Hand-over after the visit to the driving-simulator centre

The customer trains crane and truck drivers in full-size cabs and wants a six-axis Stewart motion platform to carry them. Two other centres want the same, so plan for 30 a year.

**Load and motion**
- Payload 1,000 kg, with its centre up to 500 mm above the deck.
- From mid-position, one axis at a time: heave ±180 mm, surge and sway ±300 mm, roll and pitch ±20°, yaw ±30°.
- Heave at 350 mm/s through the middle 300 mm, and bursts of 0.5 g sideways.

**Room**
- Drivers board from a gallery: the level deck must come down to 1,400 mm above the floor or lower. At full height it must stay under 1,900 mm.
- The base must stand within 2,300 × 2,000 mm on concrete that takes bonded M16 studs.
- Deck at least 1,000 mm across at its widest. Cab frames use M12 bolts and will be drilled to our pattern. The customer's lifting eyes are M16.
- No more than 900 kg without the control cabinet, because of the goods lift.

**Supply and safety**
- 400 V three-phase, 18 kW. The cabinet is a separate job.
- The deck must hold a full cab when the power fails.
- A runaway must be caught before the mechanism goes solid.
- Stop and gate circuits to ISO 13849, category 3, PL d.

**Duty**
- Indoors, 5 to 40 °C, some dust.
- 8,000 running hours between overhauls, at full payload with steady 0.3 g sway.
- Greasing no more often than every 400 hours.

**Money**
- Works cost about €40,000 without the cabinet. There is no budget for tooling that 30 platforms a year cannot repay.

The designer's answer:

**How long a leg, and how much stroke**

I start with the geometry, because the gallery and the tilt pull against each other. Base and deck are blunt triangles turned 60° against each other. The lower joints stand 765 mm out and 220 apart in a pair, the upper ones 571 out and 140 apart. If both triangles pointed the same way, the legs would lie almost in radial planes and hardly resist yaw.

Each leg then reaches 546 mm sideways. At mid-stroke the upper joints are 1,114 mm above the lower ones, so a leg is √(546² + 1,114²) = 1,240 mm long. Pitching 20° asks for lengths from 1,066 to 1,417 mm. A 300 mm stroke, 1,090 to 1,390, falls short at both ends, so I take 400 mm, from 1,040 to 1,440.

With 197 mm below the joints and 173 above them, the level deck face runs from 1,255 to 1,703 mm. That rules out a motor in line with the screw. Its 280 mm would make the shortest leg about 1,320 and the lowest deck √(1,320² − 546²) + 370 = 1,572 mm, above the gallery. The motor therefore lies beside the tube, on the inward side, and drives through a belt.

**Force against speed**

Payload and deck together are about 1,140 kg. Level at mid-stroke, a leg carries 11.2 kN / 6 × 1,240 / 1,114 = 2.1 kN. In the worst pose, with the payload 500 mm up, I estimate 6.7 kN, and 12.8 kN with 0.5 g of sway on top.

Six 3 kW servo motors use up the 18 kW. Each gives 9.5 N m at 3,000 rpm. A 10 mm screw driven one to one would push only 2π × 9.5 × 0.9 / 0.010 = 5.4 kN. A 5 mm lead behind the belt ratio I choose would give 200 mm/s, which is too slow. A 24:30 belt on a 10 mm lead makes 8 mm per motor turn: 6.7 kN rated, 16.9 kN at the drive's 24 N m limit, and 400 mm/s. The screw turns at 2,400 rpm and is rated for 2,800. The belt pulls 24 / 0.0306 = 785 N at the limit and may pull 1,200.

The 25 mm screw runs inside a hollow rod, 35 outside and 27 bore. Taking the rod's section alone, pinned over the whole 1,445 mm leg, Euler gives π² × 210,000 × 47,600 / 1,445² = 47 kN against 16.9. Three 20 × 52 angular-contact bearings hold the screw's foot, two in tandem for the push. A C45 block carries them and hands the thrust to the belt case.

The tube is where the cost aim bites. 180 tubes of 594 mm are 107 m of profile a year, which repays no die of our own. I buy 76 mm cylinder profile with a 63 bore, and bore and hone it to 65. Its T-slots take the switches. The bore must be hard-anodised because the piston's guide strips run on it; the model doesn't call for that yet.

**Joints that swing through 140°**

The upper joints roll from −37° to 104° over all combinations of strokes. A spherical rod end swings perhaps 15° each way, so every leg end gets a Hooke joint. The upper shafts slope 30° to the deck. That keeps the leg within 63° of square to the shaft, well short of the 90° where the joint would lock.

Each shaft runs in two taper roller bearings back to back, and a 20 mm pin crosses its head on two smaller ones. The upper shaft is the slender piece: 30 mm diameter, with the pin about 66 mm from the front bearing's centre of pressure. At 16.9 kN sideways that is 16,900 × 66 / 2,651 = 420 MPa, so the shafts are 42CrMo4. That sum is static: fatigue at the notch beside the bearing seat has to be worked out before release. Forks and caps are C45. Housings are flame-cut from S235 plate and bored, since 180 of each a year is thin work for a casting pattern.

The piston has no key. The two Hooke joints hold the rod against the screw's torque and let it twist as the pose asks, and the controller allows for the twist.

**Frames that are welded first and machined after**

A plain deck slab thick enough for M12 threads, say 30 mm, would weigh 0.735 m² × 0.03 × 7,850 = 173 kg. An 8 mm plate on 40 mm rims and ribs comes to about 92 kg. The three long rims are solid bar, because they take the twelve M12 threads and tie the corners. The other nine members are tube. Three turned bosses take M16 eyes.

The base is three boxes joined by 90 mm square tube. Half a g on payload and deck tips with about 5.6 kN × 2 m = 11 kN m, and the weight of platform and cab resists with only 15.5 kN × 0.72 m = 11 kN m, less once the deck has moved sideways, so twelve M16 studs hold it down.

Both frames are laser-cut or sawn, welded in jigs and stress-relieved. Only then are the pads faced, tapped and reamed. The joint centres are measured on the finished platform and entered in the controller, which costs less than machining whole frames to position.

**When a leg runs away**

The 20 N m brake holds 2π × 20 / 0.008 = 15.7 kN without help from friction, against 6.7 needed. The speed limit ramps down over the last 40 mm of stroke. End sensors stand at the stroke's ends, latching cut-outs 3 mm beyond, and polyurethane buffers 5 mm beyond. Each buffer is 57/45 × 58 mm and should take about 400 J in 25 mm. The leg goes solid at 27 mm of squeeze below and 30 above.

**Cables, assembly, service**

Four cables leave each leg in one 25 mm conduit. It is clamped at both ends and hangs as a free 440 mm loop to the floor duct, so nothing drags. No cable of the platform's own goes to the deck.

The upper joints are bolted to the deck upside down on the bench. The deck then goes on a stand over the base. Each finished leg is pinned to its upper joint and hangs there, and the lower joint slides along its pad into the fork. A hatch shows the belt, and two nuts tension it. A belt change needs the deck propped and the case lid off.

**Check against the brief**

The model that follows still lacks the changes asked for above and below. Release waits for the screw brake, the moved switches and the sum that shows they catch every runaway, the new rear caps, the 18 kW limit, the hard-anodised bore, the price, and the sums for motor load, shaft fatigue and the life of belt and joint bearings.

- Payload: to be tested. I estimate 6.7 kN at rest in the worst pose, which is just the motor's rating, so there is no margin. The exact load, and how long a motor can bear it at 40 °C, must be calculated before release.
- Heave: met, −228 to +218 mm. Surge and sway: met, ±370. Roll and pitch: met, just under ±23°. Yaw: met, just under ±39°. Once the switches move inward, legs of 1,060 to 1,420 mm leave −205 to +197 mm of heave, ±338 mm of surge and sway, just over ±20° of roll and pitch, and ±35° of yaw.
- Heave speed: met, at least 400 × 1,377 / 1,264 = 435 mm/s in the middle 300 mm.
- 0.5 g: 12.8 of 16.9 kN by estimate; to be tested.
- Deck height: met, 1,255 lowest and 1,703 highest. With the switches moved it is 1,279 and 1,681. The screw brake may then add up to 100 mm to the leg, which puts the lowest deck at √(1,160² − 546²) + 370 = 1,393 mm; its real length must be checked against that.
- Floor area: met, 2,030 × 1,758 mm over the foot plates, on M16 studs.
- Deck: met, 1,110 mm across, with M12 and M16 threads.
- Mass: estimated at 580 kg. Adding up frames and legs piece by piece gives nearer 660, inside 900 either way; to be weighed.
- Supply: 6 × 3 kW at 400 V; to be tested. Lifting the load at 435 mm/s takes only 11.2 × 0.435 / 0.9 = 5.4 kW, but all six motors at full output would draw more than 18 through their losses. The controller must therefore cap the six together at 18 kW from the mains.
- Holding without power: met, 15.7 kN against 6.7, with the belt at 650 of its 1,200 N. The brake holds through that belt, so a torn one would let its leg go. The brake must therefore act on the screw itself, with 20 × 30 / 24 = 25 N m for the same hold; finding room for it may lengthen the leg.
- Runaway: missed in one case. If the ramp's watch trips, I expect no more than 21 mm of squeeze. If the watch fails and all six legs run at full speed into the steepest tilts, a buffer can still go solid. A hard stop of 47 kN taken sideways would also bend an upper shaft (1,170 MPa), so the joints are inspected after any buffer stop. Sensors, cut-outs and speed ramp must therefore move 20 mm inward, for a stroke from 1,060 to 1,420 mm, which still covers the 1,066 to 1,417 that pitching asks but costs reserve on every axis. Whether this keeps every leg from going solid, and its shaft from bending, has to be worked out.
- PL d: two-channel stop and gate circuits are planned; to be verified with the cabinet.
- Dust and temperature: seals, a wiper and a filtered breather are fitted; to be tested.
- 8,000 hours: at a mean 3.0 kN and 200 mm/s, the screw's life is (35 / (1.3 × 3.0))³ × 10⁶ / 72,000 = 10,000 h. The mean load is an estimate; to be tested. Belt and joint bearings still need a life sum of their own. Steady 0.5 g would cut the screw's life to about 4,400 h.
- Greasing: planned every 500 h; to be tested.
- Cost: not costed; the parts list must be priced against the €40,000 before release. Six equal legs, stock profile and tube, plate housings and no castings or dies serve it.

One more trade-off: the joints' rear caps carry the leg's thrust, so the deck and that leg must be propped before a preload is reset. A forgotten prop would drop the deck, so each cap must become a ring that stays bolted on, with a cover in its middle for reaching the locknut.

design.py (build123d, millimetres) builds the pieces and their assembly, and ends with product, the parts list, where each made piece names the folder of its shop programs. Its other words: bodies: what moves as one, the first standing still; joins: how the copies of a body hold; joints: a tree, each at 0 in the pose drawn; stops: copies that meet at the end of a range; loops: pins that close a linkage; couples: gears, screws, belts and cables; cables: drawn only; order: each copy with the way it comes from, and how far; show: about six seconds of the product at work; stands: false if it is held, hung or bolted down; mounted: what a wall, door or bench holds; carries: the load of its use; yearly: how many are made in a year; spec: the ratings, loads, sizes and flows of such a product; drives: what moves each axis; tools: tool points with their payload. Part 1 of 3:

FILE: design.py
"""Six-axis Stewart motion platform: six fold-back ball-screw cylinders between a welded base and a welded deck."""
import math
from types import SimpleNamespace as Sizes

from build123d import *


# ---------------------------------------------------------------- pose
DECK_AT = (-17, -50, 1319)  # middle of the six upper joint centres
DECK_TILT = (-15, -7, -1)  # pitch, roll and yaw
MID_HEIGHT = 1311  # height of the upper joints with the deck level at mid-stroke

# ---------------------------------------------------------------- threads and fits
PITCH = {4: 0.7, 5: 0.8, 6: 1, 8: 1.25, 10: 1.5, 12: 1.75, 16: 2}  # ISO 261 coarse
CLEAR = {4: 4.5, 5: 5.5, 6: 6.6, 8: 9, 10: 11, 16: 17.5}  # ISO 273 medium
COUNTERBORE = {5: (9.5, 5.5), 6: (11, 6.5), 8: (14, 8.5)}  # for ISO 4762 heads: across, deep
SUNK_HEAD = {4: 9, 6: 13.5}  # countersinks for ISO 10642 heads
FINE, RELIEF_W, RELIEF_DEEP = 1.5, 3, 1.15  # pitch of the turned threads, and their DIN 76 relief
PILOT_PLAY = 0.04  # a spigot is this much under its bore
LEAD_IN = 0.5
EDGE_BREAK = 0.5  # on the edges of plates, pads and housings that a hand meets
DOWEL_PLAY = 0.5  # a dowel that is shut in between blind H7 holes has this much room at the end
DOWEL_SLOT = 2  # the second dowel of a housing or a belt case stands in a slot that is this much longer than wide
SEAL_TIGHT, BUSH_TIGHT = 0.2, 0.06  # seals and the wrapped bush are this much over their H8 and H7 seats

# ---------------------------------------------------------------- base: three corner boxes and three beams
CORNER_R, CORNER_W, CORNER_D, BASE_H = 1000, 450, 180, 112  # outer face from the centre, width, depth, height
FOOT_T, WALL_T, PAD_T = 12, 10, 22
FOOT_R, PAD_R = 2, 1  # corners of the foot plates, and of the pads of base and deck
WALL_H = BASE_H - FOOT_T - PAD_T
FOOT_OUT, FOOT_IN = 42, 60  # the foot plate stands out by this much
ANCHOR, ANCHOR_L, ANCHOR_X, ANCHOR_OUT, ANCHOR_IN = 16, 32, 110, 22, 32  # the studs are bonded 125 deep into the foundation, and drawn from the floor up
ANCHOR_WASHER, ANCHOR_NUT = (30, 17, 3), (24, 14.8)  # ISO 7089: outside, bore, thickness; ISO 4032: across flats, height
GUSSET_X, GUSSET_TOP, GUSSET_BACK = (-170, 0, 170), 8, 6
EARTH_X, EARTH_Z, EARTH_LEAD = 55, 76, 6  # the frame's earth stud, on the inner wall of one corner
EARTH_WASHER, EARTH_LOCK, EARTH_NUT = (12, 6.4, 1.6), (11, 6.4, 0.7), (10, 5.2)  # ISO 7089, DIN 6798 A, ISO 4032
VENT_D = 20  # lets the beams breathe while they are welded
BEAM, BEAM_WALL, BEAM_R, BEAM_MITRE = 90, 5, 10, 60  # EN 10219 square tube
COS30 = math.cos(math.radians(30))
BEAM_AT = CORNER_R / 2 + CORNER_W / 2 * COS30 - BEAM / 2
BEAM_L = 2 * (CORNER_R - CORNER_D / 2) * COS30 - CORNER_W / 2

# ---------------------------------------------------------------- deck; heights are above the upper joint centres
DECK_R, DECK_W, DECK_T = 560, 280, 8  # short side from the centre, its width, the plate
RIM, RIM_WALL, RIM_R, RIM_Z, RIM_MITRE = 40, 4, 6, 125, 30  # EN 10210 square tube
RIM_VENT = 4  # lets each tube of the deck breathe while it is welded and stress-relieved
BAR_R = 2  # the long rims carry the three corners, and are solid EN 10059 square bar
LONG_SIDE_AT = DECK_R / 2 + DECK_W / 2 * COS30
LONG_SIDE = 2 * DECK_R * COS30 - DECK_W / 2
LONG_RIB_AT, SHORT_RIB_AT = 230, 430
DECK_PAD_T, DECK_PAD_D = 12, 130
DECK_TOP = RIM_Z + RIM + DECK_T
DECK_HOLE, DECK_HOLE_X, SMALL_HOLE = 50, -60, 13.5  # holes for the payload's cables and their clips
SMALL_HOLES = [(170, 35), (170, 55), (285, 100)]  # radius and angle; each stands three times
PAYLOAD_BOLT, PAYLOAD_HOLE, PAYLOAD_DEEP, PAYLOAD_X = 12, 13.5, 22, (-360, -280, 280, 360)  # the payload is bolted into the long rims, near the joints
BOSS_D, BOSS_H, BOSS_AT, BOSS_THREAD = 32, 25, 390, 16  # takes a lifting eye or a payload bolt

# ---------------------------------------------------------------- Hooke joints; z runs along the shaft from the joint's centre
LOWER_R, LOWER_X, LOWER_Z = 765, 110, 197  # joint centres in a base corner
UPPER_R, UPPER_X, UPPER_SLOPE = 571, 70, 30  # joint centres in a deck corner; the shafts slope down and outward
LOWER_ROLL, LOWER_PITCH, UPPER_PITCH, UPPER_ROLL = (-27, 55), (-16, 53), (-19, 63), (-37, 104)  # degrees that the six strokes can ask for, with overtravel
TWIST = (-11, 151)  # the same for the angle between the two pins of a leg
LOWER = Sizes(
    face=60, back=225, width=132, crown=65, bevel=(40, 34), foot_w=200, foot_t=22,
    screw=16, screw_l=40, screw_x=84, screw_pitch=65, dowel=10, dowel_l=32, dowel_in=12,
    cap_d=110, cap_t=10, boss_d=76, boss_h=3, cap_pcd=95, cap_screw=6, cap_screw_l=20, ring=0,
    shaft=40, neck=50, shoulder=64, root=1.2, collar=0, nut_at=210, recess=74, spacer_bore=70,  # the root radius lies inside the cone's own corner
    bearing=Sizes(name="30208", bore=40, od=80, width=19.75, cone=18, cup=16, corner=1.5, grams=(140, 290)),  # ISO 355
    nut=Sizes(d=40, pitch=FINE, od=58, t=11, grams=110), seal=Sizes(od=65, t=8))
UPPER = Sizes(
    face=58, back=145, width=90, crown=44, bevel=(20, 20), foot_w=136, foot_t=15,
    screw=10, screw_l=25, screw_x=56, screw_pitch=31, dowel=8, dowel_l=16, dowel_in=8, dowel_pitch=40,
    cap_d=80, cap_t=8, boss_d=54, boss_h=2, cap_pcd=67, cap_screw=5, cap_screw_l=12,
    ring=14,  # a loose ring lies between cup and rear cap, so that the cap is free after 3 and comes off under the deck pad
    shaft=30, neck=40, shoulder=62, root=2.5, collar=4, nut_at=132, recess=52, spacer_bore=49,  # a collar bridges the root radius; abutments of DIN 5418
    bearing=Sizes(name="32006", bore=30, od=55, width=17, cone=17, cup=13, corner=1, grams=(55, 115)),  # ISO 355
    nut=Sizes(d=30, pitch=FINE, od=45, t=9, grams=55), seal=Sizes(od=52, t=7))
LOWER_SEAT = LOWER_Z - BASE_H  # from the axis down to the pad
LOWER_MID = (LOWER.face + LOWER.back) / 2
UPPER_SEAT = RIM_Z - DECK_PAD_T  # from the joint centre up to the pad
UPPER_NOSE, UPPER_MID = 12, 60  # front of the foot and middle of its screws, inward of the joint centre
CAP_SCREWS, SEAL_LIP, SHAFT_END = 4, 3, 2
CUP_RING_D, CUP_RING_EDGE = UPPER.bearing.od - 0.1, 0.3
# Each joint has two flush nipples. Grease from the rear cap passes both shaft bearings and leaves under the seal's lip;
# grease from the cross pin comes out between the two pin bearings and leaves under their shields
JOINT_NIPPLE = Sizes(thread=6, thread_l=5, flats=7, head=3, deep=7, cross_hole=3, way_in=10)  # DIN 3405 A
CAP_GAP = 0.5  # a rear cap stands this far off its housing, so that it clamps cups and spacer whatever their tolerances
SEAT_TIGHT, WAIST, EYE_TIGHT = 0.02, 0.5, 0.03  # the front cone sits on m6, the rear one slides on h6, the pin's cups sit in P7
EYE_R, EYE_W, EYE_FLAT = 32, 34, 38  # the shaft's head: a ball with two flats
PIN_BEARING = Sizes(name="32004", bore=20, od=42, width=15, cone=15, cup=12, corner=0.6, grams=(32, 65))  # ISO 355
CAGE_ROOM = 4  # between the two pin bearings, for their cages
SNAP_T, SNAP_GROOVE, SNAP_GROOVE_W, SNAP_BORE = 1.5, 43.2, 1.6, 38.6  # one ring behind each cup
SNAP_GROOVE_AT = CAGE_ROOM / 2 - SNAP_T + SNAP_GROOVE_W / 2
SHIELD_D, SHIELD_T = 40.8, 0.3  # keeps the grease in a pin bearing
SHIM_D, SHIM_T = 28, 0.5  # DIN 988; picked in steps of 0.05, the shims set the pin bearings' preload
PIN_D, PIN_L, PIN_CHAMFER = 19.98, 58, 1
FORK_W, FORK_GAP, LUG_R, LUG_BORE, FORK_THROAT, THROAT_R = 66, 36, 30, 30, 42, 9
PIN_CAP_D, PIN_CAP_T, PIN_CAP_PCD, PIN_CAP_SCREW, PIN_CAP_SCREWS, PIN_CAP_SCREW_L = 52, 4, 40, 4, 3, 10
PIN_CAP_L = FORK_W / 2 - SHIM_T - SHIELD_T - PIN_BEARING.width - CAGE_ROOM / 2
PIN_CAP_DEEP, PIN_CAP_SCREW_DEEP = 12, 8
FLANGE_L, FLANGE_T, FLANGE_X, FLANGE_Y, FLANGE_SCREW, FLANGE_SCREW_L = 92, 12, 22, 38, 8, 25  # lower fork
FLANGE_PILOT, FLANGE_PILOT_H = 30, 4
BRIDGE, SHANK_D, ROD_END = 62, 36, 127  # upper fork, measured down from the pin
STUD, STUD_L, TAIL_D, TAIL_L = 30, 27, 26, 11  # the fork's thread, and the plain tail beyond it
TAIL_SCREW, TAIL_SCREW_L, TAIL_SCREW_AT = 4, 4, 34.5  # its cup bites into the tail at whatever angle the fork comes tight
EYE_BOLT, EYE_BOLT_AT, EYE_BOLT_DEEP = 8, 132, 16

# ---------------------------------------------------------------- cylinder; z runs up the leg from the lower pin, y toward the motor
SHORTEST, LONGEST = 1035, 1445  # buffer to buffer
STROKE_ENDS, CUT_OUT_AT = (1040, 1440), 3  # the end sensors, and the cut-out switches this far beyond them
LID_Z, CASE_Z, CASE_TOP, TUBE_Z, HEAD_Z, HEAD_TOP = 136, 150, 200, 250, 844, 870
CASE_W, CASE_Y, CASE_R = 110, (-46, 154), 3
LID_T, CASE_H, BLOCK_H, TUBE_L, HEAD_H = CASE_Z - LID_Z, CASE_TOP - CASE_Z, TUBE_Z - CASE_TOP, HEAD_Z - TUBE_Z, HEAD_TOP - HEAD_Z
ROOM_W, ROOM_Y, ROOM_R, ROOM_H = 84, (-42, 134), 12, 36  # the belt's room
ROOF_Z = CASE_Z + ROOM_H
LID_SCREW, LID_SCREW_L, LID_SCREW_DEEP, LID_SCREW_X = 6, 20, 15, 48
LID_SCREWS = [(x, y) for x in (-LID_SCREW_X, LID_SCREW_X) for y in (-34, 30, 110)]
LID_DOWEL, LID_DOWEL_L, LID_DOWELS = 6, 16, [(LID_SCREW_X, 0), (-LID_SCREW_X, 80)]
HATCH = Sizes(y=95, width=72, length=70, r=10)  # in the lid: the belt is seen and its tension measured through it
HATCH_COVER = Sizes(width=82, length=92, t=2, r=5, screw=4, screw_l=8, deep=8, pitch=81)
MOTOR_Y, BELT_TAKE_UP = 95.7, 3  # the belt's centre distance; the motor slides this far each way
MOTOR_W, MOTOR_L, MOTOR_BEVEL, MOTOR_FLANGE, MOTOR_COVER = 108, 280, 24, 14, 94
MOTOR_PILOT, MOTOR_PCD, MOTOR_SCREW, MOTOR_SCREW_L, MOTOR_GROOVE = 95, 115, 8, 30, 14  # flange of IEC 60072 size 115; the key goes down the grooves
MOTOR_RECESS, MOTOR_SLOT_DEEP, MOTOR_SEAL = 95.1, 17.5, 40
RATING_PLATE = Sizes(width=40, length=60, t=0.5, z=238)
MOTOR_RPM, RATED_TORQUE, TORQUE_LIMIT, EFFICIENCY = 3000, 9.5, 24, 0.9  # N m; the limit is the drive's; belt and screw together
WINDING, BRAKE, ENCODER = (96, 25, 175), (86, 190, 232), (58, 240, 270)  # across, from, to
ROTOR_D, ROTOR_SHAFT = 60, 25
SOCKET_X, SOCKET_Z, SOCKET_OUT, SOCKET_DROP, PLUG_L, PLUG_THREAD = 16, 255, 17, 22, 70, 23  # M23 connectors
BEND_SLEEVE_L = 30
# The motor's screws, at 25 N m or 16 kN, go into two flat steel bars that slide in T-slots of the belt case and press its lips with about 80 MPa.
# A nut on each bar's stud draws the belt tight and keeps it so
DRAW_BAR = Sizes(width=18, t=8, z=190, ends=14, scallop=35, stud=6, stud_l=20, relief=4.4, relief_w=2)  # bright flat bar, EN 10278
T_SLOT = Sizes(width=19, height=9, end=46.5)  # of a DIN 851 cutter, whose axis stops at this y
MOTOR_END = Sizes(d=19, length=40, key=6, key_l=25, key_at=21, sink=3.5, keyway=2.8, puller_pitch=40)  # DIN 6885
SCREW_END = Sizes(d=17, length=26, key=5, key_l=20, key_at=13, sink=3, keyway=2.3, puller_pitch=46)  # DIN 6885; the M20 locknut passes over it
END_SCREW, END_SCREW_L = 6, 16
BELT_PITCH, BELT_W, BELT_TEETH, MOTOR_TEETH, SCREW_TEETH = 8, 30, 51, 24, 30  # HTD 8M
MOTOR_PITCH_R, SCREW_PITCH_R = [BELT_PITCH * teeth / (2 * math.pi) for teeth in (MOTOR_TEETH, SCREW_TEETH)]
BELT_BACK, BELT_LAND, TOOTH_AT, TOOTH_R, GROOVE_R = 1.5, 0.7, 1.6, 2.5, 2.7  # the first three from the pitch line
PULLEY_Z, PULLEY_W, PULLEY_HUB = 152.5, 32, 32
PULLEY_FLANGE, PULLEY_FLANGE_T = 66, 1.5  # only the motor's pulley has flanges: the belt slides off the other
PULLEY_NOSE, PULLEY_NOSE_L = 24, 2  # the motor's pulley bears on the rotor's shoulder alone, and runs this far clear of the end shield
PULLEY_MOUTH = 2  # the chamfer in the screw's pulley clears the screw's shoulder, so that the hub bears on the locknut alone
PULLER = 6  # two threads through each pulley
WASHER_D, WASHER_T, WASHER_SEAT = 28, 5, 159
TUBE_W, TUBE_R, TUBE_BORE, TUBE_LEAD_IN = 76, 8, 65, 1
PROFILE_BORE = 63  # as extruded; it is bored out and honed to H8
TIE, TIE_PITCH, TIE_DEEP, TIE_SCREW_L, HEAD_SCREW_L = 8, 56.5, 25, 75, 40  # screw pattern of ISO 15552, size 63
SLOT_AT, SLOT_MOUTH, SLOT_W, SLOT_LIP, SLOT_DEEP = 17, 5, 6.4, 1.2, 4.6  # T-slots for the switches
WINDOW_Z, WINDOW_W, WINDOW_L, COVER_L = 280, 6.6, 40, 410  # the lips are cut away where a switch goes in; a strip covers each long lead
THRUST = Sizes(bore=20, od=52, width=15, count=3)  # a matched set: two in tandem take the push, the third the pull; 1 kN of preload
CLAMP = Sizes(thread=55, bore=42, t=10, slots=4, slot_w=7, slot_deep=3)  # the ring nut behind the outer rings
CLAMP_THREAD_L, BLOCK_PILOT = 8, 62  # in the bearing block's lower spigot, which centres it in the belt case
THRUST_Z = ROOF_Z + CLAMP.t
SCREW_NUT = Sizes(d=20, pitch=1, od=32, t=CLAMP.t, grams=35)
SCREW_Z = THRUST_Z + THRUST.count * THRUST.width
BLOCK_THROAT, SPIGOT_D, SPIGOT_L = 42, 64.9, 8  # the ball nut's body dips into the throat
O_RING, O_CORD, O_GROOVE_D, O_GROOVE_W, O_RING_AT = 61, 2, 61.8, 2.8, 4
SCREW_D, SCREW_LEAD, SCREW_L, TIP_D, TIP_L, CIRCLIP_AT = 25, 10, 575, 15, 19, 15
NUT = Sizes(d=40, length=95, flange=62, t=12, flats=48, port=5, pcd=51, screw=6, screw_l=55, screwed=(45, 135, 225, 315), free=(0, 180))  # DIN 69051
# Polyurethane, 60 Shore D. Squeezed by 16 it takes about 140 J at 19 kN, by 25 about 400 J at 41 kN. The leg goes solid at 27 below and 30 above
BUFFER = Sizes(od=57, bore=45, length=58, seat=56.5, seat_deep=5)
BUFFER_IN = SPIGOT_L - BUFFER.seat_deep  # from the tube's end to the buffer's seat
PISTON_D, PISTON_L, HEAD_SLOT = 64, 40, 10.5  # the nut screws' heads lie sunk in slots
PISTON_BELOW = SHORTEST - (TUBE_Z + BUFFER_IN + BUFFER.length)  # from the upper pin down to the piston's lower face
NUT_BELOW = PISTON_BELOW - PISTON_L - NUT.t  # and to the upper face of the ball nut's flange
ROD_FLANGE_T = HEAD_Z - BUFFER_IN - BUFFER.length - (LONGEST - NUT_BELOW)
ROD_FLANGE_L, ROD_FLANGE_NECK, ROD_FLANGE_LIP = 32, 40, 2  # the lip centres it on the nut's flange
STRIP_AT, STRIP_W, STRIP_GROOVE_W, STRIP_GROOVE, STRIP_D = (31, 2), 5.6, 5.8, 61.9, 64.9  # on the piston, and on the rod flange
STRIP_LAP, STRIP_GAP = 8, 2  # its ends overlap in a step, which keeps the grease in
MAGNET_AT, MAGNET_W, MAGNET_GROOVE, MAGNET_D = 23, 6, 60, 64
SET_SCREW, SET_SCREW_L = 5, 12  # its cup bites into the rod at whatever angle the flange comes tight
ROD_D, ROD_BORE, ROD_THREAD, ROD_THREAD_L = 34.94, 27, 33, 31  # 35 f7 once it is chromed
ROD_VENT, ROD_VENT_AT = 4, 4  # the room in the rod breathes through this, and the room under the piston through the nut's two free holes
ROD_SEAT = ROD_FLANGE_L - ROD_THREAD_L  # the rod is screwed in up to its shoulder
ROD_L = NUT_BELOW - ROD_SEAT - ROD_END
SLEEVE_D, SLEEVE_BORE, SLEEVE_L = 26.6, 15.1, 14.8
BUSH, WIPER = Sizes(bore=35, od=39, length=20), Sizes(od=45, t=7)  # ISO 3547 and ISO 6195
HEAD_THROAT = 36
# The two guide strips shut in a ring room round the nut's flange, whose only way out is the nut's own grease port.
# That room stands under the nipple at a leg length of 1404 +/- 6, however the rod is twisted
NIPPLE, NIPPLE_Z, BREATHER, BREATHER_Z = 6, 725, 12, 808
SWITCH_L, LEAD_D, SWITCH_SCREW, SWITCH_SCREW_L, SWITCH_SCREW_AT = 29, 3, 2.5, 4, 10
SWITCH_Z = [length - PISTON_BELOW + MAGNET_AT + MAGNET_W / 2 for length in STROKE_ENDS]  # the magnet at each end of the stroke
BRACKET_Z, BRACKET_T, BRACKET_W, BRACKET_OUT, BRACKET_BACK, BRACKET_LIP = 206, 4, 104, 62, 50, 28
BRACKET_LIP_W, BRACKET_NOTCH = 64, 53  # the lip leaves a straight way to the two tension nuts
BRACKET_SCREW, BRACKET_SCREW_L, BRACKET_SCREW_DEEP, BRACKET_SCREW_X, BRACKET_SCREW_DOWN = 6, 16, 14, 24, 41
SENSOR_BOX = Sizes(x=37, width=20, length=40, height=24, ports=12, screw=4, screw_l=30, pitch=32, cable=5, cable_y=8.5, cable_z=20)
SENSOR_PLUG = Sizes(thread=8, thread_l=6, d=10, height=20, tail=7, tail_z=15, tail_l=20, turn=30)  # angled, IEC 61076-2-104
FITTING, FITTING_HOLE, FITTING_L, FITTING_BORE, CONDUIT_D = 32, 32.5, 25, 21, 25
# Each conduit is clamped in a grommet that leans toward its corner. That is screwed into the steel lid of the floor duct, and drawn from the floor up
GROMMET = Sizes(r=575, x=26, flange=50, t=4, socket=33, lean=45, mouth=14)
EARTH_GROMMET_OUT, EARTH_GROMMET_H, EARTH_GROMMET_OPEN = 85, 4, 8  # from the corner's inner wall
CONDUIT_L, CONDUIT_LINKS = 440, 10  # free length between the two clamps; the loop is as long as the leg's whole swing asks, and bows the more for it
MOTOR_LEADS_AT, BOX_LEADS_AT = (-4, 5.5), (7, -7)  # where the four cables lie in the conduit's bore of 20: across, and toward the motor

UP = (Align.CENTER, Align.CENTER, Align.MIN)
DOWN = (Align.CENTER, Align.CENTER, Align.MAX)


# ================================================================ features that many pieces share
def bevelled(points):
    """An outline's corners; a third number chamfers that corner."""
    out = []
    for k, (x, y, *size) in enumerate(points):
        if not size:
            out.append((x, y))
            continue
        for other in (points[k - 1], points[(k + 1) % len(points)]):
            way = math.dist((x, y), other[:2])
            out.append((x + (other[0] - x) * size[0] / way, y + (other[1] - y) * size[0] / way))
    return out


def half_section(points):
    """The sketch of a turned piece, from (radius, z) corners."""
    with BuildSketch(Plane.XZ) as sketch:
        Polygon(*bevelled(points), align=None)
    return sketch.sketch


def ring_section(outside, inside, start, end, edge=0):
    corners = [(inside / 2, start), (outside / 2, start), (outside / 2, end), (inside / 2, end)]
    return half_section([(*c, edge) for c in corners] if edge else corners)


def on_circle(across, count, start=0):
    return [(across / 2 * math.cos(a), across / 2 * math.sin(a)) for a in (math.radians(start + 360 * k / count) for k in range(count))]


def core(size):
    """The tap drill."""
    return {8: 6.8, 12: 10.2}.get(size, size - PITCH[size])


def blind(d, depth, lead_in=0):
    Cylinder(d / 2, depth, align=DOWN, mode=Mode.SUBTRACT)
    if lead_in:
        Cone(d / 2, d / 2 + lead_in, lead_in, align=DOWN, mode=Mode.SUBTRACT)


def tapped(size, depth):
    blind(size, depth)
    blind(core(size), depth + 3 * PITCH[size])


def counterbored(size, depth):
    blind(CLEAR[size], depth)
    blind(*COUNTERBORE[size])


def face_edges(part, *ends):
    """The edges of a piece's lowest (0) or highest (-1) face."""
    return [edge for end in ends for edge in part.faces().sort_by(Axis.Z)[end].edges()]


def dowel_seats(d, depth, hole, slot):
    """A round hole locates a housing, and a slot along y, which points at it, keeps the housing from turning."""
    with Locations(hole):
        blind(d, depth, LEAD_IN)
    with BuildSketch(Plane(slot), mode=Mode.PRIVATE) as outline:
        SlotCenterToCenter(DOWEL_SLOT, d, rotation=90)
    with BuildSketch(Plane(slot), mode=Mode.PRIVATE) as mouth:
        SlotCenterToCenter(DOWEL_SLOT, d + 2 * LEAD_IN, rotation=90)
    extrude(outline.sketch, -depth, mode=Mode.SUBTRACT)
    extrude(mouth.sketch, -LEAD_IN, taper=45, mode=Mode.SUBTRACT)


def mitred_tube(side, wall, radius, length, mitre):
    """Square tube along x, or bar if it has no wall, mitred at both ends; its long side faces -y."""
    slant = side * math.tan(math.radians(mitre))
    with BuildPart() as tube:
        with BuildSketch(Plane.YZ):
            RectangleRounded(side, side, radius)
            if wall:
                RectangleRounded(side - 2 * wall, side - 2 * wall, radius - wall, mode=Mode.SUBTRACT)
        extrude(amount=length / 2 + slant, both=True)
        with BuildSketch():
            Polygon((-length / 2 - slant, -side), (length / 2 + slant, -side), (length / 2 - slant, side), (-length / 2 + slant, side), align=None)
        extrude(amount=side, both=True, mode=Mode.INTERSECT)
    return tube.part


# ================================================================ base; its plates have their origin under the middle of a corner box
ANCHORS = [(x, y) for x in (-ANCHOR_X, ANCHOR_X) for y in (-CORNER_D / 2 - ANCHOR_OUT, CORNER_D / 2 + ANCHOR_IN)]
LOWER_SCREWS = [(x, LOWER_MID + k * LOWER.screw_pitch) for x in (-LOWER.screw_x, LOWER.screw_x) for k in (-1, 0, 1)]
LOWER_DOWELS = [(x, LOWER_MID - LOWER.screw_pitch / 2) for x in (-LOWER.screw_x, LOWER.screw_x)]  # driven in through the foot


def on_corner_pad(points):
    return [(side * LOWER_X + x, CORNER_R - CORNER_D / 2 - LOWER_R - out) for side in (-1, 1) for x, out in points]


def make_foot_plate():
    with BuildPart() as plate:
        with BuildSketch():
            with Locations((0, (FOOT_IN - FOOT_OUT) / 2)):
                RectangleRounded(CORNER_W, CORNER_D + FOOT_IN + FOOT_OUT, FOOT_R)
            with Locations(*ANCHORS):
                Circle(CLEAR[ANCHOR] / 2, mode=Mode.SUBTRACT)
        extrude(amount=FOOT_T)
        chamfer(face_edges(plate, 0, -1), EDGE_BREAK)
    return plate.part


def make_corner_wall():
    with BuildPart() as wall:
        Box(CORNER_W - 2 * WALL_T, WALL_H, WALL_T, align=UP)
    return wall.part


def make_corner_end():
    with BuildPart() as end:
        Box(CORNER_D, WALL_H, WALL_T, align=UP)
        Hole(VENT_D / 2)
    return end.part


def gusset_outline(foot):
    return [(0, 0), (foot - GUSSET_BACK, 0), (foot - GUSSET_BACK, GUSSET_TOP), (GUSSET_TOP, WALL_H), (0, WALL_H)]


def gusset(foot):
    with BuildPart() as rib:
        with BuildSketch():
            Polygon(*gusset_outline(foot), align=None)
        extrude(amount=WALL_T)
    return rib.part


def make_outer_gusset():
    return gusset(FOOT_OUT)


def make_inner_gusset():
    return gusset(FOOT_IN)


def make_corner_pad():
    with BuildPart() as pad:
        with BuildSketch():
            RectangleRounded(CORNER_W, CORNER_D, PAD_R)
        extrude(amount=PAD_T)
        chamfer(face_edges(pad, -1), EDGE_BREAK)
        with Locations(*on_corner_pad(LOWER_SCREWS)):
            Hole(LOWER.screw / 2)
        with Locations(*[(x, y, PAD_T) for x, y in on_corner_pad(LOWER_DOWELS)]):
            blind(LOWER.dowel, LOWER.dowel_in, LEAD_IN)
            blind(LOWER.dowel - 1, PAD_T)
    return pad.part


def make_base_beam():
    return mitred_tube(BEAM, BEAM_WALL, BEAM_R, BEAM_L, BEAM_MITRE)


# ================================================================ deck
def turned_by(points, angles):
    return [tuple(Vector(*p).rotate(Axis.Z, a))[:2] for a in angles for p in points]


DECK_CORNERS = (60, 180, 300)
DECK_OUTLINE = turned_by([(-DECK_W / 2, -DECK_R), (DECK_W / 2, -DECK_R)], DECK_CORNERS)
DECK_HOLES = [p for radius, angle in SMALL_HOLES for p in on_circle(2 * radius, 3, angle)]
PAYLOAD_HOLES = turned_by([(x, RIM / 2 - LONG_SIDE_AT) for x in PAYLOAD_X], (0, 120, 240))
BOSSES = turned_by([(0, -BOSS_AT)], DECK_CORNERS)
UPPER_SCREWS = [(x, UPPER_MID + k * UPPER.screw_pitch) for x in (-UPPER.screw_x, UPPER.screw_x) for k in (-1, 0, 1)]
UPPER_DOWELS = [(0, UPPER_MID + k * UPPER.dowel_pitch / 2) for k in (-1, 1)]
RIM_SLANT = RIM * math.tan(math.radians(RIM_MITRE))
LONG_RIM_L, SHORT_RIM_L = LONG_SIDE - RIM_SLANT, DECK_W - RIM_SLANT
LONG_RIB_L, SHORT_RIB_L = [(2 * (LONG_SIDE_AT - RIM) - at) / COS30 for at in (LONG_RIB_AT, SHORT_RIB_AT)]


def on_deck_pad(points):
    return [(side * UPPER_X + x, DECK_R - DECK_PAD_D / 2 - UPPER_R + inward) for side in (-1, 1) for x, inward in points]


def make_deck_plate():
    with BuildPart() as plate:
        with BuildSketch():
            Polygon(*DECK_OUTLINE, align=None)
            with Locations((DECK_HOLE_X, 0)):
                Circle(DECK_HOLE / 2, mode=Mode.SUBTRACT)
            with Locations(*DECK_HOLES):
                Circle(SMALL_HOLE / 2, mode=Mode.SUBTRACT)
            with Locations(*PAYLOAD_HOLES):
                Circle(PAYLOAD_HOLE / 2, mode=Mode.SUBTRACT)
            with Locations(*BOSSES):
                Circle(CLEAR[BOSS_THREAD] / 2, mode=Mode.SUBTRACT)
        extrude(amount=DECK_T)
        chamfer(face_edges(plate, 0, -1), EDGE_BREAK)
    return plate.part


def make_long_rim():
    bar = mitred_tube(RIM, 0, BAR_R, LONG_RIM_L, RIM_MITRE)
    with BuildPart() as rim:
        add(bar)
        with Locations(*[(x, 0, RIM / 2) for x in PAYLOAD_X]):
            tapped(PAYLOAD_BOLT, PAYLOAD_DEEP)
    return rim.part


def vented_tube(length):
    """The solid long rims shut both its ends; the vent lies in the middle of its short side."""
    blank = mitred_tube(RIM, RIM_WALL, RIM_R, length, RIM_MITRE)
    with BuildPart() as tube:
        add(blank)
        with Locations(Pos(0, RIM / 2) * Rot(-90, 0, 0)):
            blind(RIM_VENT, RIM_WALL)
    return tube.part


def make_short_rim():
    return vented_tube(SHORT_RIM_L)


def make_long_rib():
    return vented_tube(LONG_RIB_L)


def make_short_rib():
    return vented_tube(SHORT_RIB_L)


def make_deck_pad():
    with BuildPart() as pad:
        with BuildSketch():
            RectangleRounded(DECK_W, DECK_PAD_D, PAD_R)
        extrude(amount=DECK_PAD_T)
        chamfer(face_edges(pad, 0), EDGE_BREAK)
        with Locations(*on_deck_pad(UPPER_SCREWS)):
            Hole(UPPER.screw / 2)
        with Locations(*[Pos(x, y) * Rot(180, 0, 0) for x, y in on_deck_pad(UPPER_DOWELS)]):
            blind(UPPER.dowel, UPPER.dowel_in, LEAD_IN)
    return pad.part


BOSS_PROFILE = [(BOSS_THREAD / 2, 0), (BOSS_D / 2, 0, 1), (BOSS_D / 2, BOSS_H, 1), (BOSS_THREAD / 2, BOSS_H)]


def make_deck_boss():
    with BuildPart() as boss:
        revolve(half_section(BOSS_PROFILE), Axis.Z)
    return boss.part


# ================================================================ Hooke joints
def cap_holes(joint):
    return on_circle(joint.cap_pcd, CAP_SCREWS, 45)


def cap_thread_depth(joint):
    return joint.cap_screw_l - joint.cap_t + COUNTERBORE[joint.cap_screw][1] + 2


def bearing_bore(joint):
    """One bore right through for both outer rings, and the threads for both caps."""
    for end in (Pos(0, 0, joint.back), Pos(0, 0, joint.face) * Rot(180, 0, 0)):
        with Locations(end):
            blind(joint.bearing.od, joint.back - joint.face, 1)
            with Locations(*cap_holes(joint)):
                tapped(joint.cap_screw, cap_thread_depth(joint))


def lower_housing_outline():
    half, foot, ledge = LOWER.width / 2, LOWER.foot_w / 2, LOWER.foot_t - LOWER_SEAT
    right = [(foot, -LOWER_SEAT), (foot, ledge), (half, ledge), (half, LOWER.crown - LOWER.bevel[1]), (half - LOWER.bevel[0], LOWER.crown)]
    return right + [(-x, y) for x, y in reversed(right)]


def make_lower_housing():
    with BuildPart() as housing:
        with BuildSketch(Plane.XY.offset(LOWER.face)):
            Polygon(*lower_housing_outline(), align=None)
        extrude(amount=LOWER.back - LOWER.face)
        lengthwise = housing.edges().filter_by(Axis.Z).group_by(Axis.X)
        chamfer([*face_edges(housing, 0, -1), *lengthwise[0], *lengthwise[-1]], EDGE_BREAK)
        bearing_bore(LOWER)
        with Locations(*[Pos(x, LOWER.foot_t - LOWER_SEAT, z) * Rot(-90, 0, 0) for x, z in LOWER_SCREWS]):
            blind(CLEAR[LOWER.screw], LOWER.foot_t)
        dowel_seats(LOWER.dowel, LOWER.foot_t, *[Pos(x, LOWER.foot_t - LOWER_SEAT, z) * Rot(-90, 0, 90) for x, z in LOWER_DOWELS])
        with Locations(Pos(0, LOWER.crown, EYE_BOLT_AT) * Rot(-90, 0, 0)):
            tapped(EYE_BOLT, EYE_BOLT_DEEP)
    return housing.part


DECKWARD = Rot(UPPER_SLOPE - 90, 0, 0) * Rot(0, 0, 180)  # in an upper housing: z toward the deck, y toward its centre


def upper_housing_outline():
    """Seen from the side, as (y, z): both ends are square to the shaft, the foot lies flat under the deck."""
    sin, cos = math.sin(math.radians(UPPER_SLOPE)), math.cos(math.radians(UPPER_SLOPE))
    return [(-UPPER.crown, UPPER.face), ((UPPER.face * cos - UPPER_NOSE) / sin, UPPER.face),
            (UPPER_SEAT * cos - UPPER_NOSE * sin, UPPER_SEAT * sin + UPPER_NOSE * cos),
            ((UPPER_SEAT - UPPER.back * sin) / cos, UPPER.back), (-UPPER.crown, UPPER.back)]


def make_upper_housing():
    with BuildPart() as housing:
        with BuildSketch(Plane.YZ):
            Polygon(*upper_housing_outline(), align=None)
        extrude(amount=UPPER.foot_w / 2, both=True)
        with Locations(*[DECKWARD * Pos(side * (UPPER.width + UPPER.foot_w) / 2, 0, UPPER_SEAT - UPPER.foot_t) for side in (-1, 1)]):
            Box(UPPER.foot_w, 3 * UPPER.back, 2 * UPPER.back, align=DOWN, mode=Mode.SUBTRACT)
        chamfer(housing.edges().filter_by(Axis.Z).group_by(Axis.Y)[0], UPPER.bevel[0])
        bearing_bore(UPPER)
        with Locations(DECKWARD * Pos(0, 0, UPPER_SEAT)):
            with Locations(*UPPER_SCREWS):
                blind(CLEAR[UPPER.screw], UPPER.foot_t)
        dowel_seats(UPPER.dowel, UPPER.dowel_l - UPPER.dowel_in + DOWEL_PLAY, *[DECKWARD * Pos(x, y, UPPER_SEAT) for x, y in UPPER_DOWELS])
    return housing.part


def shaft_profile(joint):
    """From the threaded end to the neck."""
    r, end, relief = joint.shaft / 2, joint.nut_at + joint.nut.t + SHAFT_END, joint.nut_at - 1
    rear, front, step = joint.nut_at - joint.bearing.width - 2, joint.shoulder + joint.bearing.width, joint.shoulder - joint.collar
    return [(0, end), (r, end, 1.2), (r, relief), (r - RELIEF_DEEP, relief), (r - RELIEF_DEEP, relief - RELIEF_W), (r, relief - RELIEF_W),
            (r, rear), (r - WAIST, rear - 2), (r - WAIST, front + 2), (r + SEAT_TIGHT / 2, front), (r + SEAT_TIGHT / 2, step), (joint.neck / 2, step, 1), (joint.neck / 2, 0)]


def joint_shaft(joint):
    with BuildPart() as shaft:
        revolve(half_section([*shaft_profile(joint), (0, 0)]), Axis.Z)
        step = joint.shoulder - joint.collar
        fillet(shaft.edges().filter_by(GeomType.CIRCLE).filter_by_position(Axis.Z, step - 0.1, step + 0.1).sort_by(SortBy.RADIUS)[0], joint.root)
        Sphere(EYE_R)
        with Locations(*[(side * (EYE_W / 2 + EYE_R), 0, EYE_FLAT) for side in (-1, 1)]):
            Box(2 * EYE_R, 3 * EYE_R, 3 * EYE_R, align=DOWN, mode=Mode.SUBTRACT)
        with Locations(*[Rot(0, turn, 0) * Pos(0, 0, EYE_W / 2) for turn in (-90, 90)]):
            blind(PIN_BEARING.od - EYE_TIGHT, EYE_W, LEAD_IN)
        with Locations((-SNAP_GROOVE_AT, 0, 0), (SNAP_GROOVE_AT, 0, 0)):
            Cylinder(SNAP_GROOVE / 2, SNAP_GROOVE_W, rotation=(0, 90, 0), mode=Mode.SUBTRACT)
    return shaft.part


def make_lower_shaft():
    return joint_shaft(LOWER)


def make_upper_shaft():
    return joint_shaft(UPPER)


COLLAR_BORE = UPPER.shaft + 0.1
COLLAR_PROFILE = [(COLLAR_BORE / 2, 0, UPPER.root), (UPPER.neck / 2, 0, LEAD_IN), (UPPER.neck / 2, UPPER.collar), (COLLAR_BORE / 2, UPPER.collar)]


def make_shaft_collar():
    with BuildPart() as collar:
        revolve(half_section(COLLAR_PROFILE), Axis.Z)
    return collar.part


def front_cap_profile(joint):
    """z = 0 is the housing's face. The spigot bears on the outer ring; the seal is pressed in from outside."""
    spigot, r = joint.shoulder + joint.bearing.width - joint.bearing.cup - joint.face, (joint.bearing.od - PILOT_PLAY) / 2
    seat = joint.seal.t - joint.cap_t
    return [(joint.seal.od / 2, -joint.cap_t, LEAD_IN), (joint.cap_d / 2, -joint.cap_t, 1), (joint.cap_d / 2, 0), (r, 0), (r, spigot, LEAD_IN), (joint.recess / 2, spigot),
            (joint.recess / 2, 2), (joint.neck / 2 + SEAL_LIP, 2), (joint.neck / 2 + SEAL_LIP, seat), (joint.seal.od / 2, seat)]


def rear_cap_profile(joint):
    """z = 0 is the rim's inner face; the spigot clamps the outer ring, and the recess covers the locknut."""
    spigot, r = joint.back + CAP_GAP - joint.nut_at + joint.bearing.width - joint.bearing.cup - joint.ring, (joint.bearing.od - PILOT_PLAY) / 2
    top = -joint.cap_t - joint.boss_h
    return [(0, top), (joint.boss_d / 2, top, 1), (joint.boss_d / 2, -joint.cap_t), (joint.cap_d / 2, -joint.cap_t, 1), (joint.cap_d / 2, 0), (r, 0),
            (r, spigot, LEAD_IN), (joint.recess / 2, spigot), (joint.recess / 2, 0), (0, 0)]


def bearing_cap(joint, profile):
    with BuildPart() as cap:
        revolve(half_section(profile), Axis.Z)
        with Locations(*[Pos(x, y, -joint.cap_t) * Rot(180, 0, 0) for x, y in cap_holes(joint)]):
            counterbored(joint.cap_screw, joint.cap_t)
    return cap.part


def rear_cap(joint):
    blank = bearing_cap(joint, rear_cap_profile(joint))
    with BuildPart() as cap:
        add(blank)
        Hole(JOINT_NIPPLE.thread / 2)
    return cap.part


def make_lower_front_cap():
    return bearing_cap(LOWER, front_cap_profile(LOWER))


def make_lower_rear_cap():
    return rear_cap(LOWER)


def make_upper_front_cap():
    return bearing_cap(UPPER, front_cap_profile(UPPER))


def make_upper_rear_cap():
    return rear_cap(UPPER)


def make_cup_ring():
    with BuildPart() as ring:
        revolve(ring_section(CUP_RING_D, UPPER.recess, 0, UPPER.ring, CUP_RING_EDGE), Axis.Z)
    return ring.part


def spacer_sizes(joint):
    """Outside, inside and length of the sleeve between the outer rings. The caps clamp them, and the locknut sets the preload"""
    return joint.bearing.od - 0.2, joint.spacer_bore, joint.nut_at - joint.shoulder - 2 * joint.bearing.width


def spacer(joint):
    outside, inside, length = spacer_sizes(joint)
    with BuildPart() as sleeve:
        revolve(ring_section(outside, inside, 0, length, LEAD_IN), Axis.Z)
    return sleeve.part


def make_lower_spacer():
    return spacer(LOWER)


def make_upper_spacer():
    return spacer(UPPER)


def make_cross_pin():
    with BuildPart() as pin:
        Cylinder(PIN_D / 2, PIN_L)
        chamfer(pin.edges().filter_by(GeomType.CIRCLE), PIN_CHAMFER)
        with Locations((0, 0, PIN_L / 2)):
            blind(JOINT_NIPPLE.thread, JOINT_NIPPLE.deep)
            blind(core(JOINT_NIPPLE.thread), PIN_L / 2 + JOINT_NIPPLE.cross_hole)
        Cylinder(JOINT_NIPPLE.cross_hole / 2, PIN_L, rotation=(90, 0, 0), mode=Mode.SUBTRACT)
    return pin.part


PIN_CAP_HOLES = on_circle(PIN_CAP_PCD, PIN_CAP_SCREWS)
PIN_CAP_PROFILE = [(0, -PIN_CAP_T), (PIN_CAP_D / 2, -PIN_CAP_T, LEAD_IN), (PIN_CAP_D / 2, 0), (LUG_BORE / 2 - 0.01, 0), (LUG_BORE / 2 - 0.01, PIN_CAP_L, LEAD_IN),
                   (PIN_BEARING.bore / 2, PIN_CAP_L, LEAD_IN), (PIN_BEARING.bore / 2, PIN_CAP_L - PIN_CAP_DEEP), (0, PIN_CAP_L - PIN_CAP_DEEP)]
LUG_FACES = [Rot(0, 90, 0) * Pos(0, 0, FORK_W / 2), Rot(0, 0, 180) * Rot(0, 90, 0) * Pos(0, 0, FORK_W / 2)]


def make_pin_cap():
    with BuildPart() as cap:
        revolve(half_section(PIN_CAP_PROFILE), Axis.Z)
        Hole(JOINT_NIPPLE.way_in / 2)
        with Locations(*[Pos(x, y, -PIN_CAP_T) * Rot(180, 0, 0) for x, y in PIN_CAP_HOLES]):
            CounterSinkHole(CLEAR[PIN_CAP_SCREW] / 2, SUNK_HEAD[PIN_CAP_SCREW] / 2, PIN_CAP_T, 90)
    return cap.part


def fork_body(height):
    """Two round lugs about the x axis, and their bridge up to z = height."""
    with BuildPart() as fork:
        with BuildSketch(Plane.YZ):
            Circle(LUG_R)
            Rectangle(2 * LUG_R, height, align=(Align.CENTER, Align.MIN))
        extrude(amount=FORK_W / 2, both=True)
        with BuildSketch(Plane.XZ):
            RectangleRounded(FORK_GAP, 2 * FORK_THROAT, THROAT_R)
        extrude(amount=LUG_R, both=True, mode=Mode.SUBTRACT)
        with Locations(*LUG_FACES):
            blind(LUG_BORE, FORK_W, LEAD_IN)
            with Locations(*PIN_CAP_HOLES):
                tapped(PIN_CAP_SCREW, PIN_CAP_SCREW_DEEP)
    return fork.part


FLANGE_HOLES = [(x, y) for x in (-FLANGE_X, FLANGE_X) for y in (-FLANGE_Y, FLANGE_Y)]


def make_lower_fork():
    body = fork_body(LID_Z)
    with BuildPart() as fork:
        add(body)
        with Locations((0, 0, LID_Z)):
            Box(FORK_W, FLANGE_L, FLANGE_T, align=DOWN)
            Cylinder((FLANGE_PILOT - PILOT_PLAY) / 2, FLANGE_PILOT_H, align=UP)
            with Locations(*FLANGE_HOLES):
                blind(CLEAR[FLANGE_SCREW], FLANGE_T)
        chamfer(fork.edges().group_by(Axis.Z)[-1], LEAD_IN)
    return fork.part


STUD_END = ROD_END + STUD_L
STUD_PROFILE = [(0, STUD_END + TAIL_L), (TAIL_D / 2, STUD_END + TAIL_L, LEAD_IN), (TAIL_D / 2, STUD_END), (STUD / 2, STUD_END, 1.2), (STUD / 2, ROD_END + RELIEF_W),
                (STUD / 2 - RELIEF_DEEP, ROD_END + RELIEF_W), (STUD / 2 - RELIEF_DEEP, ROD_END), (SHANK_D / 2, ROD_END, LEAD_IN), (SHANK_D / 2, BRIDGE)]


def make_upper_fork():
    body = fork_body(BRIDGE)
    with BuildPart() as fork:
        add(body)
        revolve(half_section([*STUD_PROFILE, (0, BRIDGE)]), Axis.Z)
    return fork.part


# ================================================================ cylinder
TIES = [(x, y) for x in (-TIE_PITCH / 2, TIE_PITCH / 2) for y in (-TIE_PITCH / 2, TIE_PITCH / 2)]
MOTOR_HOLES = on_circle(MOTOR_PCD, 4, 45)
MOTOR_SLOTS = [(x, MOTOR_Y + y) for x, y in MOTOR_HOLES]
HEAD_SEAT = ROOM_H + COUNTERBORE[TIE][1]  # where the tie screws bear inside the belt case
DRAW_BAR_X = MOTOR_HOLES[0][0]
DRAW_BAR_END = DRAW_BAR_X + DRAW_BAR.ends  # from its middle
T_SLOT_DEEP = CASE_TOP - DRAW_BAR.z - DRAW_BAR.t / 2 + T_SLOT.height  # down to its floor
BRACKET_HOLES = [(x, CASE_Y[1], BRACKET_Z - BRACKET_SCREW_DOWN - CASE_Z) for x in (-BRACKET_SCREW_X, BRACKET_SCREW_X)]
HATCH_SCREWS = [(0, k * HATCH_COVER.pitch / 2) for k in (-1, 1)]
LID_DOWEL_LINE = (Vector(LID_DOWELS[1]) - Vector(LID_DOWELS[0])).get_angle(Vector(0, 1))  # from y; the case's dowel slot lies along it


def case_outline():
    with BuildSketch() as outline:
        with Locations((0, sum(CASE_Y) / 2)):
            RectangleRounded(CASE_W, CASE_Y[1] - CASE_Y[0], CASE_R)
    return outline.sketch


def make_belt_case():
    with BuildPart() as case:
        extrude(case_outline(), CASE_H)
        with BuildSketch():
            with Locations((0, sum(ROOM_Y) / 2)):
                RectangleRounded(ROOM_W, ROOM_Y[1] - ROOM_Y[0], ROOM_R)
        extrude(amount=ROOM_H, mode=Mode.SUBTRACT)
        with Locations(*[Pos(x, y, ROOM_H) * Rot(180, 0, 0) for x, y in TIES]):
            counterbored(TIE, CASE_H - ROOM_H)
        with BuildSketch(Plane.XY.offset(CASE_H)):
            with Locations((0, MOTOR_Y)):
                SlotCenterToCenter(2 * BELT_TAKE_UP, MOTOR_RECESS, rotation=90)
        extrude(amount=-T_SLOT_DEEP, mode=Mode.SUBTRACT)
        for width, floor, height in ((CLEAR[MOTOR_SCREW], MOTOR_SLOT_DEEP, MOTOR_SLOT_DEEP), (T_SLOT.width, T_SLOT_DEEP, T_SLOT.height)):
            with BuildSketch(Plane.XY.offset(CASE_H - floor)):
                with Locations((-DRAW_BAR_X, CASE_Y[1]), (DRAW_BAR_X, CASE_Y[1])):
                    SlotCenterToCenter(2 * (CASE_Y[1] - T_SLOT.end), width, rotation=90)
            extrude(amount=height, mode=Mode.SUBTRACT)
        with Locations((0, 0, CASE_H)):
            blind(BLOCK_PILOT, CASE_H, LEAD_IN)
        with Locations(*[Pos(x, y) * Rot(180, 0, 0) for x, y in LID_SCREWS]):
            tapped(LID_SCREW, LID_SCREW_DEEP)
        dowel_seats(LID_DOWEL, LID_DOWEL_L / 2 + DOWEL_PLAY, *[Pos(x, y) * Rot(0, 0, LID_DOWEL_LINE) * Rot(180, 0, 0) for x, y in LID_DOWELS])
        with Locations(*[Pos(*hole) * Rot(-90, 0, 0) for hole in BRACKET_HOLES]):
            tapped(BRACKET_SCREW, BRACKET_SCREW_DEEP)
    return case.part

def make_case_lid():
    with BuildPart() as lid:
        extrude(case_outline(), LID_T)
        with Locations(*[Pos(x, y) * Rot(180, 0, 0) for x, y in LID_SCREWS]):
            counterbored(LID_SCREW, LID_T)
        with Locations(Rot(180, 0, 0)):
            blind(FLANGE_PILOT, FLANGE_PILOT_H + 1, LEAD_IN)
        with Locations(*FLANGE_HOLES):
            Hole(FLANGE_SCREW / 2)
        with Locations(*[(x, y, LID_T) for x, y in LID_DOWELS]):
            blind(LID_DOWEL, LID_DOWEL_L / 2 + DOWEL_PLAY, LEAD_IN)
        with BuildSketch():
            with Locations((0, HATCH.y)):
                RectangleRounded(HATCH.width, HATCH.length, HATCH.r)
        extrude(amount=LID_T, mode=Mode.SUBTRACT)
        with Locations(*[Pos(x, HATCH.y + y) * Rot(180, 0, 0) for x, y in HATCH_SCREWS]):
            tapped(HATCH_COVER.screw, HATCH_COVER.deep)
    return lid.part


def make_hatch_cover():
    with BuildPart() as cover:
        with BuildSketch():
            RectangleRounded(HATCH_COVER.width, HATCH_COVER.length, HATCH_COVER.r)
            with Locations(*HATCH_SCREWS):
                Circle(CLEAR[HATCH_COVER.screw] / 2, mode=Mode.SUBTRACT)
        extrude(amount=HATCH_COVER.t)
    return cover.part


DRAW_STUD_START, DRAW_STUD_TIP = DRAW_BAR_END + DRAW_BAR.relief_w, DRAW_BAR_END + DRAW_BAR.stud_l
DRAW_STUD_PROFILE = [(0, DRAW_STUD_TIP), (DRAW_BAR.stud / 2, DRAW_STUD_TIP, 0.8), (DRAW_BAR.stud / 2, DRAW_STUD_START), (DRAW_BAR.relief / 2, DRAW_STUD_START), (DRAW_BAR.relief / 2, DRAW_BAR_END)]


def make_draw_bar():
    """The scallop lets the motor's pulley pass; turned over, the same bar serves the other side."""
    with BuildPart() as bar:
        with BuildSketch(Plane.XZ):
            SlotOverall(2 * DRAW_BAR_END, DRAW_BAR.width, rotation=90)
            Rectangle(DRAW_BAR.width, DRAW_BAR_END, align=(Align.CENTER, Align.MIN))
            with Locations((-DRAW_BAR_X, 0)):
                Circle(DRAW_BAR.scallop, mode=Mode.SUBTRACT)
            with Locations((0, -DRAW_BAR_X), (0, DRAW_BAR_X)):
                Circle(MOTOR_SCREW / 2, mode=Mode.SUBTRACT)
        extrude(amount=DRAW_BAR.t / 2, both=True)
        revolve(half_section([*DRAW_STUD_PROFILE, (0, DRAW_BAR_END)]), Axis.Z)
    return bar.part


def end_block(height):
    """A block of the tube's outline under z = 0, with a spigot above it that carries an O-ring and seats a buffer."""
    groove = (O_RING_AT - O_GROOVE_W / 2, O_RING_AT + O_GROOVE_W / 2)
    with BuildPart() as block:
        with BuildSketch():
            RectangleRounded(TUBE_W, TUBE_W, TUBE_R)
        extrude(amount=-height)
        Cylinder(SPIGOT_D / 2, SPIGOT_L, align=UP)
        chamfer(block.edges().group_by(Axis.Z)[-1], LEAD_IN)
        revolve(ring_section(TUBE_W, O_GROOVE_D, *groove), Axis.Z, mode=Mode.SUBTRACT)
        with Locations((0, 0, SPIGOT_L)):
            blind(BUFFER.seat, BUFFER.seat_deep, LEAD_IN)
    return block.part


BLOCK_FOOT = ROOF_Z - TUBE_Z  # the end of its lower spigot


def make_bearing_block():
    """It takes the screw's thrust both ways, and hands it to the belt case over its whole face."""
    blank = end_block(BLOCK_H)
    with BuildPart() as block:
        add(blank)
        Cylinder((BLOCK_PILOT - PILOT_PLAY) / 2, -BLOCK_FOOT, align=DOWN)
        chamfer(block.edges().group_by(Axis.Z)[0], LEAD_IN)
        with Locations(Pos(0, 0, BLOCK_FOOT) * Rot(180, 0, 0)):
            blind(THRUST.od, SCREW_Z - ROOF_Z)
            blind(CLAMP.thread, CLAMP_THREAD_L)
            with Locations((0, 0, -CLAMP_THREAD_L)):
                blind(CLAMP.thread + 0.5, RELIEF_W)
            with Locations((0, 0, -CLAMP_THREAD_L - RELIEF_W)):
                blind(THRUST.od, LEAD_IN, LEAD_IN)
        Hole(BLOCK_THROAT / 2)
        with Locations(*TIES):
            Hole(CLEAR[TIE] / 2)
    return block.part


CLAMP_PROFILE = [(CLAMP.bore / 2, 0, LEAD_IN), (CLAMP.thread / 2, 0, 1), (CLAMP.thread / 2, CLAMP.t, 1), (CLAMP.bore / 2, CLAMP.t, LEAD_IN)]


def make_clamp_ring():
    """Screwed into the bearing block, it clamps the outer rings. Its slots take the spanner, and the screw that locks the pulley for a belt change."""
    with BuildPart() as ring:
        revolve(half_section(CLAMP_PROFILE), Axis.Z)
        with PolarLocations(CLAMP.thread / 2, CLAMP.slots):
            Box(CLAMP.thread / 2, CLAMP.slot_w, CLAMP.slot_deep, align=UP, mode=Mode.SUBTRACT)
    return ring.part


def slot_outline():
    """One T-slot as (out from the tube's axis, across)."""
    face = TUBE_W / 2
    half = [(face, SLOT_MOUTH / 2), (face - SLOT_LIP, SLOT_MOUTH / 2), (face - SLOT_LIP, SLOT_W / 2), (face - SLOT_DEEP, SLOT_W / 2)]
    return [(x, -y) for x, y in reversed(half)] + half


def make_tube():
    with BuildPart() as tube:
        with BuildSketch():
            RectangleRounded(TUBE_W, TUBE_W, TUBE_R)
            Circle(TUBE_BORE / 2, mode=Mode.SUBTRACT)
            with Locations(*TIES):
                Circle(core(TIE) / 2, mode=Mode.SUBTRACT)
            with Locations(*[Rot(0, 0, turn) * Pos(0, y) for turn in (0, 90, 180, 270) for y in (-SLOT_AT, SLOT_AT)]):
                Polygon(*slot_outline(), align=None, mode=Mode.SUBTRACT)
        extrude(amount=TUBE_L)
        for end in (Pos(0, 0, TUBE_L), Rot(180, 0, 0)):
            with Locations(*[end * Pos(x, y) for x, y in TIES]):
                blind(TIE, TIE_DEEP)
            with Locations(end):
                blind(TUBE_BORE, TUBE_LEAD_IN, TUBE_LEAD_IN)
        for turn in (0, 180):
            with BuildSketch(Plane(Rot(0, 0, turn) * Pos(TUBE_W / 2, 0, WINDOW_Z - TUBE_Z) * Rot(0, 90, 0))):
                with Locations((0, -SLOT_AT), (0, SLOT_AT)):
                    SlotOverall(WINDOW_L, WINDOW_W)
            extrude(amount=-SLOT_DEEP, mode=Mode.SUBTRACT)
        with Locations(Pos(TUBE_W / 2, 0, NIPPLE_Z - TUBE_Z) * Rot(0, 90, 0)):
            blind(NIPPLE, TUBE_W / 4)
        with Locations(Pos(0, TUBE_W / 2, BREATHER_Z - TUBE_Z) * Rot(-90, 0, 0)):
            blind(BREATHER, TUBE_W / 4)
    return tube.part


def make_head():
    """Drawn spigot up; the bush goes in from the spigot's side, the wiper from outside."""
    blank = end_block(HEAD_H)
    with BuildPart() as head:
        add(blank)
        with Locations((0, 0, BUFFER_IN)):
            blind(BUSH.od, BUSH.length, LEAD_IN)
        Hole(HEAD_THROAT / 2)
        with Locations(Pos(0, 0, -HEAD_H) * Rot(180, 0, 0)):
            blind(WIPER.od, WIPER.t, LEAD_IN)
            with Locations(*TIES):
                counterbored(TIE, HEAD_H)
    return head.part


NUT_HOLES, AIR_HOLES = [turned_by([(NUT.pcd / 2, 0)], angles) for angles in (NUT.screwed, NUT.free)]
PISTON_GROOVES = [(STRIP_GROOVE, STRIP_AT[0], STRIP_GROOVE_W), (MAGNET_GROOVE, MAGNET_AT, MAGNET_W)]
PISTON_PROFILE = [(NUT.d / 2, 0, LEAD_IN), (PISTON_D / 2, 0, 1), (PISTON_D / 2, PISTON_L, LEAD_IN), (NUT.d / 2, PISTON_L, LEAD_IN)]


def make_piston():
    """It sits on the ball nut's body, under the flange."""
    with BuildPart() as piston:
        revolve(half_section(PISTON_PROFILE), Axis.Z)
        for across, at, width in PISTON_GROOVES:
            revolve(ring_section(TUBE_W, across, at, at + width), Axis.Z, mode=Mode.SUBTRACT)
        with Locations(*NUT_HOLES, *AIR_HOLES):
            Hole(CLEAR[NUT.screw] / 2)
        with Locations(*[Rot(0, 0, angle) * Pos(NUT.pcd / 2, 0) for angle in NUT.screwed]):
            Box(NUT.d / 2, HEAD_SLOT, COUNTERBORE[NUT.screw][1], align=UP, mode=Mode.SUBTRACT)
    return piston.part


def rod_flange_profile(bore):
    lip = (NUT.flange + PILOT_PLAY) / 2
    return [(bore / 2, 0), (lip, 0), (lip, -ROD_FLANGE_LIP, 0.3), (PISTON_D / 2, -ROD_FLANGE_LIP), (PISTON_D / 2, ROD_FLANGE_T, 1),
            (ROD_FLANGE_NECK / 2, ROD_FLANGE_T), (ROD_FLANGE_NECK / 2, ROD_FLANGE_L, 1), (bore / 2, ROD_FLANGE_L)]


def make_rod_flange():
    """It stands on the ball nut's flange; a pin spanner holds it by its two air holes."""
    with BuildPart() as flange:
        revolve(half_section(rod_flange_profile(ROD_THREAD)), Axis.Z)
        revolve(ring_section(TUBE_W, STRIP_GROOVE, STRIP_AT[1], STRIP_AT[1] + STRIP_GROOVE_W), Axis.Z, mode=Mode.SUBTRACT)
        with Locations(*NUT_HOLES):
            Hole(NUT.screw / 2)
        with Locations(*AIR_HOLES):
            Hole(CLEAR[NUT.screw] / 2)
        with Locations(Pos(0, PISTON_D / 2, ROD_FLANGE_T / 2) * Rot(-90, 0, 0)):
            blind(SET_SCREW, PISTON_D / 2)
    return flange.part


ROD_SOCKET = STUD_L + 1  # depth of the thread for the fork
ROD_PROFILE = [(ROD_BORE / 2, 0, LEAD_IN), (ROD_THREAD / 2, 0, 1), (ROD_THREAD / 2, ROD_THREAD_L - RELIEF_W), (ROD_THREAD / 2 - RELIEF_DEEP, ROD_THREAD_L - RELIEF_W),
               (ROD_THREAD / 2 - RELIEF_DEEP, ROD_THREAD_L), (ROD_D / 2, ROD_THREAD_L), (ROD_D / 2, ROD_L, LEAD_IN), (STUD / 2, ROD_L),
               (STUD / 2, ROD_L - ROD_SOCKET), (STUD / 2 + 0.25, ROD_L - ROD_SOCKET), (STUD / 2 + 0.25, ROD_L - ROD_SOCKET - RELIEF_W), (ROD_BORE / 2, ROD_L - ROD_SOCKET - RELIEF_W)]


ROD_HOLES = [(TAIL_SCREW, ROD_L - TAIL_SCREW_AT), (ROD_VENT, ROD_THREAD_L + ROD_VENT_AT)]  # through one wall: across, and how far along


def make_rod():
    with BuildPart() as rod:
        revolve(half_section(ROD_PROFILE), Axis.Z)
        for across, along in ROD_HOLES:
            with Locations(Pos(ROD_D / 2, 0, along) * Rot(0, 90, 0)):
                blind(across, ROD_D / 2)
    return rod.part


def make_tip_sleeve():
    with BuildPart() as sleeve:
        revolve(ring_section(SLEEVE_D, SLEEVE_BORE, 0, SLEEVE_L, LEAD_IN), Axis.Z)
    return sleeve.part
